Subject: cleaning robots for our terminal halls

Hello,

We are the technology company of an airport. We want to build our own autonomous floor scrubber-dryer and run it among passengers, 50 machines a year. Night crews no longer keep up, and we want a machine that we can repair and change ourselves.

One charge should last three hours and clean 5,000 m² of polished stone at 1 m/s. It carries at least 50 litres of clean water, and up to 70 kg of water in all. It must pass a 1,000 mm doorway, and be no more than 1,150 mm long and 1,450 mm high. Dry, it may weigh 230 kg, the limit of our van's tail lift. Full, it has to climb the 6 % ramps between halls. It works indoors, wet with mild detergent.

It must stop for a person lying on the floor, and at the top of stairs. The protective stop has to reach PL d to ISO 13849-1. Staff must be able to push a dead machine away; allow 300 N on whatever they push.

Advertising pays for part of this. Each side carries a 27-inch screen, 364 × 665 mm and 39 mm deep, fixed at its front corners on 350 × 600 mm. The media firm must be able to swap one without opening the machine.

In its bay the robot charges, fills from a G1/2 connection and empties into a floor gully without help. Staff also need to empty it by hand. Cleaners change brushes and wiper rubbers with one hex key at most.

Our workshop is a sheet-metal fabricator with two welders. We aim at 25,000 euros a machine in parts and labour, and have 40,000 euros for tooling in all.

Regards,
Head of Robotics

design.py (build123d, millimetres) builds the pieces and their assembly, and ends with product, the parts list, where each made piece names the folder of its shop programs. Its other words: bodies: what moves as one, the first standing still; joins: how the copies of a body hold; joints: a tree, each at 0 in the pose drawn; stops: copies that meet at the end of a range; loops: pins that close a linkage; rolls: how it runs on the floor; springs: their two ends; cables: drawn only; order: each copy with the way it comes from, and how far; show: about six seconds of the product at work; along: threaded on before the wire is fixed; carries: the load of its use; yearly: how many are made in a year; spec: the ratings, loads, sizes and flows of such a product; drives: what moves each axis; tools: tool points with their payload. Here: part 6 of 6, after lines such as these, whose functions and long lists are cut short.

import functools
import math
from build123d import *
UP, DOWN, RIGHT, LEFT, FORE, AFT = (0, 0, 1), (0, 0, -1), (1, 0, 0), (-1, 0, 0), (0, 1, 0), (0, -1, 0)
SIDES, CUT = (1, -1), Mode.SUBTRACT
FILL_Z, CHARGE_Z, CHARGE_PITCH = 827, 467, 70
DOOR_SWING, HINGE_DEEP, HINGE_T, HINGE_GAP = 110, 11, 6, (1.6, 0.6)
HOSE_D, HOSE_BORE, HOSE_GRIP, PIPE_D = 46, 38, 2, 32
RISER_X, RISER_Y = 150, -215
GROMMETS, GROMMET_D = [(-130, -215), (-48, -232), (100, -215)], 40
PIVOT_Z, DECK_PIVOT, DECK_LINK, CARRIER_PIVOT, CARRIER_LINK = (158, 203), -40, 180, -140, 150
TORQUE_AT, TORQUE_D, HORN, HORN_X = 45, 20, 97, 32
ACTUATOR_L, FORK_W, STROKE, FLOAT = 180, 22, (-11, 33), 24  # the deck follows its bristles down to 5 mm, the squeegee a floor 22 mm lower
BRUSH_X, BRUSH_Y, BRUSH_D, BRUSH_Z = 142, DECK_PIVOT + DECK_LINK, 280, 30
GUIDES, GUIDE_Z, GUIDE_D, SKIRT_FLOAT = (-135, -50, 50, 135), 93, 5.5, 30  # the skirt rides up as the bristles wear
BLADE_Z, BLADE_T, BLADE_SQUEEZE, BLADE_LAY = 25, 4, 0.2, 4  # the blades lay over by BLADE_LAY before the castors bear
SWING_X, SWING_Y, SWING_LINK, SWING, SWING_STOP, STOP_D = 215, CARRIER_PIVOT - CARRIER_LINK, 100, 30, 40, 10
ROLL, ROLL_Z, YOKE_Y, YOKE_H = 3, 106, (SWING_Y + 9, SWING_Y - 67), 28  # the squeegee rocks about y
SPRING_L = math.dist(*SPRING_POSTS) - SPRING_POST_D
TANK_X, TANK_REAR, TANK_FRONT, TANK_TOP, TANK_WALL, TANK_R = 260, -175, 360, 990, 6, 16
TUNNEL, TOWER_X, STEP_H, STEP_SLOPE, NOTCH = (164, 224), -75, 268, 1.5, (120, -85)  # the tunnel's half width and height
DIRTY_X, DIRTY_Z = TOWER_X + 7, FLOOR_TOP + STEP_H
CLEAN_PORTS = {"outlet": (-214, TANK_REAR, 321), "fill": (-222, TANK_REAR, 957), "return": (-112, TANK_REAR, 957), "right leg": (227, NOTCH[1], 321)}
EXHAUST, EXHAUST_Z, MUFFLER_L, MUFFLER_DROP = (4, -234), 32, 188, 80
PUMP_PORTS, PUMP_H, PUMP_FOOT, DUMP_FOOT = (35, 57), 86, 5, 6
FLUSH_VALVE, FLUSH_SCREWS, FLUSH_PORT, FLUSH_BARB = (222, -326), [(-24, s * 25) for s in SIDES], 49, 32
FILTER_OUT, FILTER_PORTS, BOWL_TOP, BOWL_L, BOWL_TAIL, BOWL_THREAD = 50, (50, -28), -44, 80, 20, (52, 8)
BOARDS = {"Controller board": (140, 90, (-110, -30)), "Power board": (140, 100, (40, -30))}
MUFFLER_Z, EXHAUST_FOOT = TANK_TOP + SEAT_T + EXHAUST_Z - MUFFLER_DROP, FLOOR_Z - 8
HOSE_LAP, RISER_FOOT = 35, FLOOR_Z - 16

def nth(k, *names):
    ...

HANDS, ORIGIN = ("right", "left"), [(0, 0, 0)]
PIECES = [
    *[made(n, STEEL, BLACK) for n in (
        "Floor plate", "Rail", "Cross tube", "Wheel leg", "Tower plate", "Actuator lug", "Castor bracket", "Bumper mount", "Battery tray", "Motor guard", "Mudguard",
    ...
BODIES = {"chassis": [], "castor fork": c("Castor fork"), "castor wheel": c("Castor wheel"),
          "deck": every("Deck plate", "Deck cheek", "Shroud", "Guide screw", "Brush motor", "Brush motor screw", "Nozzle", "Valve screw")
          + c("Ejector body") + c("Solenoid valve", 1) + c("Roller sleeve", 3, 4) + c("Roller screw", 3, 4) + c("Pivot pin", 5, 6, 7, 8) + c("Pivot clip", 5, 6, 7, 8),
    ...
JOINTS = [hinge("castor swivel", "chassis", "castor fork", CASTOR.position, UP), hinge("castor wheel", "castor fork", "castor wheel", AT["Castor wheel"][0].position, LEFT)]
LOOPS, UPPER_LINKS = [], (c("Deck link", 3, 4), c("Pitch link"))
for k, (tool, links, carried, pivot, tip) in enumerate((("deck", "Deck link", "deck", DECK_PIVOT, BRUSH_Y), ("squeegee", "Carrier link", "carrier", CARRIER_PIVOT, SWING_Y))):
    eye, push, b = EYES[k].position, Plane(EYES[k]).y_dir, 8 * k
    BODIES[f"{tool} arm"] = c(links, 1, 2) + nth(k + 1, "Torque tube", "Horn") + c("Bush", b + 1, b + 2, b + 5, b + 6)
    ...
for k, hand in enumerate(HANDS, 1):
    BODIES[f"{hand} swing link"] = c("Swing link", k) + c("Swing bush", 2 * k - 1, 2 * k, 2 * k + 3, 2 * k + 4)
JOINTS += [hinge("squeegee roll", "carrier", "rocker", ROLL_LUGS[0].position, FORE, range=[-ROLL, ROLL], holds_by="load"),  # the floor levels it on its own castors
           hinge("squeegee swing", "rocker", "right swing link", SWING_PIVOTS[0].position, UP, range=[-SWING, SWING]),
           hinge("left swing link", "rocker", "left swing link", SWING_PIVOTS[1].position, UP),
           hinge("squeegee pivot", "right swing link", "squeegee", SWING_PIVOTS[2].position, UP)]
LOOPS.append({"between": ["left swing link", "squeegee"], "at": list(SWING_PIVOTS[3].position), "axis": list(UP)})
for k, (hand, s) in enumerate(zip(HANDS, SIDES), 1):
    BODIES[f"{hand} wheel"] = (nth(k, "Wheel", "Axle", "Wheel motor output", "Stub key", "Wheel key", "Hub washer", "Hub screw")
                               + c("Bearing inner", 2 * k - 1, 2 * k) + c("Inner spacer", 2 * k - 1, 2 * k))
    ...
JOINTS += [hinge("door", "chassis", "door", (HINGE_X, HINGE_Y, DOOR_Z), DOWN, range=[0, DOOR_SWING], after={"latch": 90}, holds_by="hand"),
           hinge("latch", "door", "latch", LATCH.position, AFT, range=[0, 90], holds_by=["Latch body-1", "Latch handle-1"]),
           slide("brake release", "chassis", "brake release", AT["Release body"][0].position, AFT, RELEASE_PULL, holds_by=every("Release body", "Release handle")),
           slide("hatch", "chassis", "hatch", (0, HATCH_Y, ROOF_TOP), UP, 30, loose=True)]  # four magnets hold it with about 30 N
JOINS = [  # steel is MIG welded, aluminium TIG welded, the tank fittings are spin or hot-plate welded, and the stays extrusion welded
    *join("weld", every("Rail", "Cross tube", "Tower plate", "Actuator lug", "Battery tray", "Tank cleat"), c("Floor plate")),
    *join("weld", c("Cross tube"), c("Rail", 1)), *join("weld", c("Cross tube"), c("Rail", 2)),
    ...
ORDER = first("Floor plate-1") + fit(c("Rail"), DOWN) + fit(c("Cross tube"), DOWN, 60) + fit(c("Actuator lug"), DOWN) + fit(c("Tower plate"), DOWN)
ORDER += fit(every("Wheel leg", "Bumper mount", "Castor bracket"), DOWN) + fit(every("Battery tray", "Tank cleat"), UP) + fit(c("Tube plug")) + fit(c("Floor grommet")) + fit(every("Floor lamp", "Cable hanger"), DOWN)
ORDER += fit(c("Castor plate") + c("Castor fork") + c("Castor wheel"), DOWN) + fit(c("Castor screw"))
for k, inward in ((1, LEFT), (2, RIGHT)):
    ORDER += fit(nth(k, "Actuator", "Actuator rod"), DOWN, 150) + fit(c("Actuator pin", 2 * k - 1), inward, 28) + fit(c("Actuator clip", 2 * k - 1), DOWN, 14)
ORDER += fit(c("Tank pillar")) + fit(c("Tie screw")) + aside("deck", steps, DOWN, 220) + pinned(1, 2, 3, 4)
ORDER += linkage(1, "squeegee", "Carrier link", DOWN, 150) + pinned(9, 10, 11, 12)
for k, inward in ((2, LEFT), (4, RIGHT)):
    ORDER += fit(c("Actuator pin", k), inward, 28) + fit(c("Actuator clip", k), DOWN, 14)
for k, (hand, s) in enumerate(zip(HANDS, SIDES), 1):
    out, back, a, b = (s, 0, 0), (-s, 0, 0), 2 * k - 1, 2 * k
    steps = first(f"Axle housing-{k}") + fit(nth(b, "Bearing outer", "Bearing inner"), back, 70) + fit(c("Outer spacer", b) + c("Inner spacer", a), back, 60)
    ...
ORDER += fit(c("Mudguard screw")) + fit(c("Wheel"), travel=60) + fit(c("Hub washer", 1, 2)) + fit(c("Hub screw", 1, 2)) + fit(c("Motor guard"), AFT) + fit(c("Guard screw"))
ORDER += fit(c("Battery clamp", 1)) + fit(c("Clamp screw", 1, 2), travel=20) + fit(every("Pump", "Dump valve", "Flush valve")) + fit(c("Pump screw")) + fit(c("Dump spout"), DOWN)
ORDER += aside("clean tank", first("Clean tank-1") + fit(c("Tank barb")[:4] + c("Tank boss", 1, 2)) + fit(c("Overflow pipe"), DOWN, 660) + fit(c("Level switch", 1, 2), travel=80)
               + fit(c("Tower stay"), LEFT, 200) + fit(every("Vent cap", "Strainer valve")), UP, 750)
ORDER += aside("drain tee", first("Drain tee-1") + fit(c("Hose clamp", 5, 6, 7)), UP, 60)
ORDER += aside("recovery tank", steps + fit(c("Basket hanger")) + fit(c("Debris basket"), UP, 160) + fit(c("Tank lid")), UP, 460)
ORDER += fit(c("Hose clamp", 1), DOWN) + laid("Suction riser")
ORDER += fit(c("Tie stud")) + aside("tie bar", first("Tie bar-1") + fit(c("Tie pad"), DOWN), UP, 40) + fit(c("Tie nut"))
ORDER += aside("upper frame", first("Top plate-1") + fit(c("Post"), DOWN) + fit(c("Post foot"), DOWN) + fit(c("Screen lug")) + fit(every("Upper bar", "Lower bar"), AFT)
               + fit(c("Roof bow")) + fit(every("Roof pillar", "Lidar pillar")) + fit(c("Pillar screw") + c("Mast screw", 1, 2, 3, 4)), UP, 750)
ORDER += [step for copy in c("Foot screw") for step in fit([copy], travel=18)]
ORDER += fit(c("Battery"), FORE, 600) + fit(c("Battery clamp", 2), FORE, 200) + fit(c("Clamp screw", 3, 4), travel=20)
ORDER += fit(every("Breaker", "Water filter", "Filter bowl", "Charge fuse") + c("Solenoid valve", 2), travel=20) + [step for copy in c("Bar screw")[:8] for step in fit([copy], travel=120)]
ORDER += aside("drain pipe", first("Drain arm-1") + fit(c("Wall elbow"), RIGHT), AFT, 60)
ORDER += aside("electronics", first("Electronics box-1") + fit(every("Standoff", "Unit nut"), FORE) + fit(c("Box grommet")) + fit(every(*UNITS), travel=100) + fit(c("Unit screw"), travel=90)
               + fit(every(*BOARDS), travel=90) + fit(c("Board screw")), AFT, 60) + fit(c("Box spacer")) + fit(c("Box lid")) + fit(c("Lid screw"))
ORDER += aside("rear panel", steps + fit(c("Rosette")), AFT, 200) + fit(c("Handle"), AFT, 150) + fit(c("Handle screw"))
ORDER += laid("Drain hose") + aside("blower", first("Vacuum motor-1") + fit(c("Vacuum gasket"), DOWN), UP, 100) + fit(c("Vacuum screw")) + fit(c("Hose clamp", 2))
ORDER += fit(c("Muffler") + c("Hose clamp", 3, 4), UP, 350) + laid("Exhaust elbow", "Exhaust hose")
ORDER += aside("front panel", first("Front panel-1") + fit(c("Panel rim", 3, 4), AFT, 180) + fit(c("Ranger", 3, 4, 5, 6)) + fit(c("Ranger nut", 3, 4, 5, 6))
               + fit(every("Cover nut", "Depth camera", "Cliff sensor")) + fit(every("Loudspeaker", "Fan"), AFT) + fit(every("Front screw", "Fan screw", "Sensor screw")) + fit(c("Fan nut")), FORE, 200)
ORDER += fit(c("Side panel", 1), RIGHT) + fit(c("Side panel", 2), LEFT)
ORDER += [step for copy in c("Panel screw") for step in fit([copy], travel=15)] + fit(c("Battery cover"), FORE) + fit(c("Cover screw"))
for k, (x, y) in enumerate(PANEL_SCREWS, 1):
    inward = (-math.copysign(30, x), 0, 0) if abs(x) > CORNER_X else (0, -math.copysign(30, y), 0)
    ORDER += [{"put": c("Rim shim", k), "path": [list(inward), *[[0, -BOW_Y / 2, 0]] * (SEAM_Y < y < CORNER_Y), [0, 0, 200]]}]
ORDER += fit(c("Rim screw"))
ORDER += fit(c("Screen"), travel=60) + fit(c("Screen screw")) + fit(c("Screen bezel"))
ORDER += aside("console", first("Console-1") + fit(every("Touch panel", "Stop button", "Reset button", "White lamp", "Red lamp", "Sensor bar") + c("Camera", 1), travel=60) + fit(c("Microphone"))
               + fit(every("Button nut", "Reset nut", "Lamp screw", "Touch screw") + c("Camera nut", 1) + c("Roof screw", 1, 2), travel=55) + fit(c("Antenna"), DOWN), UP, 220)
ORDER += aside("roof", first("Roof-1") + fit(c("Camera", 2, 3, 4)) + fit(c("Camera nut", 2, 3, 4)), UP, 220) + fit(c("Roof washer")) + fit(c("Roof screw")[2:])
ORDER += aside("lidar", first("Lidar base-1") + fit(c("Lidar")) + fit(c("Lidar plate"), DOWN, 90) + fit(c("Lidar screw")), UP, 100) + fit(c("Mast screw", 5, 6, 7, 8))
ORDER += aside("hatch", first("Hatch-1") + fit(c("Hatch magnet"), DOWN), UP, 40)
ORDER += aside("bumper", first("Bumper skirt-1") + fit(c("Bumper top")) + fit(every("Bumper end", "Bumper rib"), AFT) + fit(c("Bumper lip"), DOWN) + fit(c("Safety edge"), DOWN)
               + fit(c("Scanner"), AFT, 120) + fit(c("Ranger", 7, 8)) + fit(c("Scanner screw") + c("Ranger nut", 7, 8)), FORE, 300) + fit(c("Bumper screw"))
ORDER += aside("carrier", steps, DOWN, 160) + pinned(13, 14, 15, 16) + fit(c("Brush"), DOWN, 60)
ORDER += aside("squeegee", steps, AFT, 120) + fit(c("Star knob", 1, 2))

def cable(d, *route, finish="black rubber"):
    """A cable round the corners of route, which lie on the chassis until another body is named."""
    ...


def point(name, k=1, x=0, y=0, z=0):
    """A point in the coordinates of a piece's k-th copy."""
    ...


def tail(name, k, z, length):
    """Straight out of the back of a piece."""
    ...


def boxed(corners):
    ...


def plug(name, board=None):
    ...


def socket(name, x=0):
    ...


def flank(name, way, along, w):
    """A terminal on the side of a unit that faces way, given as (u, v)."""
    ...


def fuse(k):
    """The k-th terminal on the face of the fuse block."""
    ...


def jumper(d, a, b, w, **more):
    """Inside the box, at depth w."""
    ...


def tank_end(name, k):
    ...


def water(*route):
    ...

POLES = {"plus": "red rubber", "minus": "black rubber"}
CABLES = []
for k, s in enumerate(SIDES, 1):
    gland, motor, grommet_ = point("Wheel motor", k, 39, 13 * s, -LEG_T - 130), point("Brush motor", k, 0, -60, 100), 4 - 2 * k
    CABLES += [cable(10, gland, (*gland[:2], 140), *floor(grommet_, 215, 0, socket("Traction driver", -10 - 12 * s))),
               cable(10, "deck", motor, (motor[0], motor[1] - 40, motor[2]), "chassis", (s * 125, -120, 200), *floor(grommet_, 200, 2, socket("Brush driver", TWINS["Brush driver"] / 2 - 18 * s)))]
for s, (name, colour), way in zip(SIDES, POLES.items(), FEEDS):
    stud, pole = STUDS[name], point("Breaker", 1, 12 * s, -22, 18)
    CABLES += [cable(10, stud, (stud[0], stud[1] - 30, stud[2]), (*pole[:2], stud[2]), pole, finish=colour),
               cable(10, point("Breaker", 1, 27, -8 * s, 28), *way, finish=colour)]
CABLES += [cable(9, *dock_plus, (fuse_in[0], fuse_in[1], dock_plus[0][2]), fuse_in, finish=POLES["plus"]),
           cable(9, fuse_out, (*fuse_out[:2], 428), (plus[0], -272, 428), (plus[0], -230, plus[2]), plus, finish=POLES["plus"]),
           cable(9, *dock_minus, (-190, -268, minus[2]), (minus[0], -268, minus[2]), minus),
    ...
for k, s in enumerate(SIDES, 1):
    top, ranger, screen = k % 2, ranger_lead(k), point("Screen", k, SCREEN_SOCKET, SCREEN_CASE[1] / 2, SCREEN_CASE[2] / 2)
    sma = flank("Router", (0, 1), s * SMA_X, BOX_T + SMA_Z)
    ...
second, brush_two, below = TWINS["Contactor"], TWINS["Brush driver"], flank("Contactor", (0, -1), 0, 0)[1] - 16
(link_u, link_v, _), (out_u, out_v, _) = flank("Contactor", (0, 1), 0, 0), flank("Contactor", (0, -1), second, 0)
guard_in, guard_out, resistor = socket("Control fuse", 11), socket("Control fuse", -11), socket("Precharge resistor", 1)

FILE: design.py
CABLES += [cable(3, *boxed([(link_u + u, link_v + v, 60) for u, v in ((0, 0), (0, 14), (second, 14), (second, 0))]), finish=POLES["plus"]),  # flexible busbars
           cable(3, *boxed([(out_u, out_v, 68), (out_u, below, 68), (out_u - 20, below, 76), (0, below, 76), (*fuse(7)[:2], 76), fuse(7)]), finish=POLES["plus"]),
           cable(5, *boxed([(link_u - 8, out_v, 48), (link_u - 8, guard_in[1], 48), (*guard_in[:2], 48), guard_in]), finish=POLES["plus"]),  # always on
           cable(5, *boxed([guard_out, (*guard_out[:2], 41), (guard_out[0] + 8, -165, 41), (guard_out[0] + 8, fuse(2)[1], 44), (-10, fuse(2)[1], 60), (*fuse(2)[:2], 60), fuse(2)]),
                 finish=POLES["plus"]),
           cable(3, *boxed([resistor, (*resistor[:2], 79), (resistor[0], below, 79), (resistor[0], below, 40), (resistor[0], out_v, 40)])),
           jumper(3, socket("Precharge resistor"), flank("Contactor", (0, 1), second + 10, 28), 28),
           *[jumper(d, (a[0] + s * d / 2, *a[1:]), (b[0] + s * d / 2, *b[1:]), w + s * d / 2, finish=colour) for s, colour in zip(SIDES, POLES.values())
             for d, a, b, w in ((7, fuse(4), socket("Traction driver", 16), 66), (5, fuse(6), socket("Brush driver"), 52), (5, fuse(5), socket("Brush driver", brush_two + 6), 62))],
           jumper(7, fuse(3), plug("supply"), 53), jumper(7, fuse(0), socket("Converter", -12), 72), jumper(7, socket("Converter", 8), socket("Branch fuses", -3), 56),
           cable(7, *boxed([flank("Branch fuses", (0, 1), -8, 24), (159, 128, 24), (159, 128, 62), flank("Computer", (1, 0), 30, 62)])),
           jumper(4, socket("Branch fuses", 6), socket("Router", 12), 46), jumper(4, socket("Branch fuses", 2), plug("converter"), 47),
           jumper(4, socket("Router", -8), flank("Computer", (1, 0), -27, 38), 38), jumper(4, flank("Computer", (0, -1), -40, 34), plug("computer"), 34),
           jumper(4, plug("drives"), socket("Traction driver", -40), 46), jumper(4, socket("Traction driver", 40), socket("Brush driver", -18), 46),
           jumper(4, socket("Brush driver", -10), socket("Brush driver", brush_two - 8), 44),
           *[jumper(4, plug(name), flank("Safety relay", (-1, 0), along, 32), 32) for name, along in (("stop signal", -25), ("safety relay", 30))],
           *[jumper(4, flank("Safety relay", (0, -1), 10 * s, 40), flank("Contactor", (0, 1), u, 40), 40) for s, u in ((-1, 5), (1, second - 5))],
           jumper(1.5, *[plug("ribbon", board) for board in BOARDS], 28, finish="grey plastic")]

# Water: dock, fill valve, clean tank, strainer, pump, deck valve, nozzles. A hose brings the tank's right leg to the strainer; the overflow runs out through the floor.
# Suction: squeegee, riser, debris basket, recovery tank, float, duct, blower. The blower exhausts through the muffler and the floor.
# Reuse: recovery tank, second pump, filter, and up into the clean tank's tower, higher than any dirty water, so that nothing siphons.
# The recovery tank empties at its lowest edge, by the drain hose or, at the dock, the dump valve; with the flush valve open, the pump rinses the filter into the same spout.
(feed_in, feed_out), (reuse_in, reuse_out) = ([point("Pump", k, x, 0, PUMP_H) for x in PUMP_PORTS] for k in (1, 2))
fill_in, fill_out = (point("Solenoid valve", 2, 0, s * 34, 14) for s in SIDES)
deck_out, deck_in = (point("Solenoid valve", 1, 0, s * 34, 14) for s in SIDES)
filter_in, filter_out = (point("Water filter", 1, -s * FILTER_PORTS[0], FILTER_PORTS[1], FILTER_OUT) for s in SIDES)
bowl_out = point("Filter bowl", 1, 0, BOWL_TOP - BOWL_L - BOWL_TAIL, FILTER_OUT)
fill, back, right_leg, reuse = (tank_end("Tank barb", k) for k in range(2, 6))
flush_out, flush_in, leg_in = point("Flush valve", 1, 0, 32, FLUSH_PORT), point("Dump valve", 1, 0, -40, FLUSH_BARB), point("Strainer valve", 1, 0, -26, 27)
cuff, feed_x, feed_y = point("Hose cuff", z=40), GROMMETS[1][0], GROMMETS[1][1] - 10
CABLES += [water(point("Fill elbow", 1, 24, 22), (*fill_in[:2], FILL_Z), fill_in),
           water(fill_out, (*fill_out[:2], 440), (*fill[0][:2], 440), *fill[::-1]),
           water(*tail("Strainer valve", 1, 90, -40), (CLEAN_PORTS["outlet"][0] - 4, -313, 412), (*feed_in[:2], 412), feed_in),
           water(feed_out, (*feed_out[:2], 412), (feed_x, feed_y, 412), (feed_x, feed_y, 200), (0, -225, deck_in[2]), (0, -120, deck_in[2]), "deck", (0, 60, deck_in[2]), deck_in),
           *[cable(10, "deck", deck_out, (0, 238, deck_out[2]), (s * 50, 238, 172), point("Nozzle", k, z=67), point("Nozzle", k, z=22), finish="#25272b plastic") for k, s in enumerate(SIDES, 1)],
           water(right_leg[0], (right_leg[0][0] + 4, -130, leg_in[2]), (244, -170, 310), (244, -270, 302), (-135, -270, 302), (-160, *leg_in[1:]), leg_in),
           water(reuse[0], (reuse[0][0], -248, reuse[0][2]), (reuse[0][0], -248, 540), (90, -248, 540), (90, -248, 400), (reuse_in[0], reuse_in[1], 430), reuse_in),
           water(reuse_out, (*reuse_out[:2], 420), (reuse_out[0] + 8, *filter_in[1:]), filter_in),
           water(filter_out, (245, *filter_out[1:]), (245, -250, 490), (150, -250, 490), (40, -266, 488), (-40, -266, 488), (back[1][0], back[1][1], 488), *back[::-1]),
           water(bowl_out, (*bowl_out[:2], flush_out[2]), point("Flush valve", 1, -32, 0, FLUSH_PORT)),
           water(flush_out, (flush_out[0], -255, flush_out[2]), (flush_in[0], -210, flush_in[2]), flush_in),
           {"d": HOSE_D, "finish": "#26282c rubber", "through": [  # corrugated suction hose, which bends to 1.5 diameters, the free length of the riser
               ["squeegee", list(cuff), list(UP)], ["squeegee", [5, -435, 218], [0.95, 0.3, 0]], ["squeegee", [95, -398, 160], [0.5, 0.35, -0.8]],
               ["chassis", [RISER_X - 2, -305, 142], [0.15, 1, 0]], ["chassis", [RISER_X, RISER_Y, RISER_FOOT], list(UP)]]}]

product = {
    "name": "Autonomous floor scrubber-dryer",
    "yearly": 50,
    "pieces": {name: facts for piece in PIECES for name, facts in piece.items()},
    "bodies": BODIES,
    "joins": JOINS,
    "joints": JOINTS,
    "loops": LOOPS,
    "stops": [{"joint": "squeegee swing", "at": -SWING, "between": ["Swing link-1", "Swing stop-1"]},
              {"joint": "squeegee swing", "at": SWING, "between": ["Swing link-2", "Swing stop-2"]},
              *[{"joint": "squeegee roll", "at": -s * ROLL, "between": ["Carrier bar-1", f"Carrier cheek-{k}"]} for k, s in enumerate(SIDES, 1)],
              *[{"joint": f"{hand} skirt", "at": end, "between": [f"Skirt ring-{k}", f"Guide screw-{4 * k}"]} for k, hand in enumerate(HANDS, 1) for end in (0, SKIRT_FLOAT)],
              {"joint": "door", "at": DOOR_SWING, "between": ["Door-1", "Rear panel-1"]}],
    "springs": [{"copy": f"Centring spring-{k}", "from": ["rocker", list(point("Centring spring", k))], "to": ["squeegee", list(point("Centring spring", k, z=SPRING_L))]} for k in (1, 2)],
    "drives": [*[{"joint": f"{hand} wheel", "by": nth(k, "Wheel motor", "Wheel motor output"), "rated": 18, "peak": 45, "speed": 720, "brake": True} for k, hand in enumerate(HANDS, 1)],
               *[{"joint": f"{hand} brush", "by": nth(k, "Brush motor", "Brush motor shaft"), "rated": 12, "peak": 24, "speed": 1080} for k, hand in enumerate(HANDS, 1)],
               *[{"joint": f"{tool} lift", "by": nth(k, "Actuator", "Actuator rod"), "rated": 1000, "peak": 1400, "speed": 8, "brake": True}
                 for k, tool in enumerate(("deck", "squeegee"), 1)]],  # the lifts' brake is their self-locking screw
    "tools": [{"on": "Clean tank-1", "at": [TOWER_X, (TANK_REAR + TANK_FRONT) / 2, DIRTY_Z + 50], "payload_kg": 70}],
    "rolls": {"along": list(FORE), "wheels": [["right wheel", "Wheel-1"], ["left wheel", "Wheel-2"], ["castor wheel", "Castor wheel-1"]]},
    "carries": [{"on": ["Clean tank-1"], "newtons": 700}],
    "cables": CABLES,
    "order": ORDER,
    "show": [{"move": {"deck lift": round(BRUSH_Z * HORN / DECK_LINK, 1), "squeegee lift": round(BLADE_Z * HORN / CARRIER_LINK, 1)}, "seconds": 1.2},
             {"light": True, "move": {"roll": 400, "right brush": 1080, "left brush": 1080, "squeegee swing": 22}, "seconds": 1.5, "steady": True},
             {"move": {"roll": 800, "right brush": 2160, "left brush": 2160, "squeegee swing": -22}, "seconds": 1.5, "steady": True},
             {"move": {"deck lift": STROKE[0], "squeegee lift": STROKE[0], "squeegee swing": 0, "latch": 90}, "seconds": 1.2},
             {"move": {"door": 95}, "seconds": 1.2}],
    "spec": {"grams": 180000, "volts": 25.6, "watts": 950, "run_hours": 3,
             "mates": [["Fill coupling-1", "G1/2"]],
             "flows": [{"of": "air", "bar": 0.15, "in": [RISER_X, RISER_Y, RISER_FOOT + 10], "out": [*EXHAUST, EXHAUST_FOOT + 10], "bore": 25}],
             "loads": [{"on": "Handle-1", "newtons": 300, "way": list(FORE)}]},
}
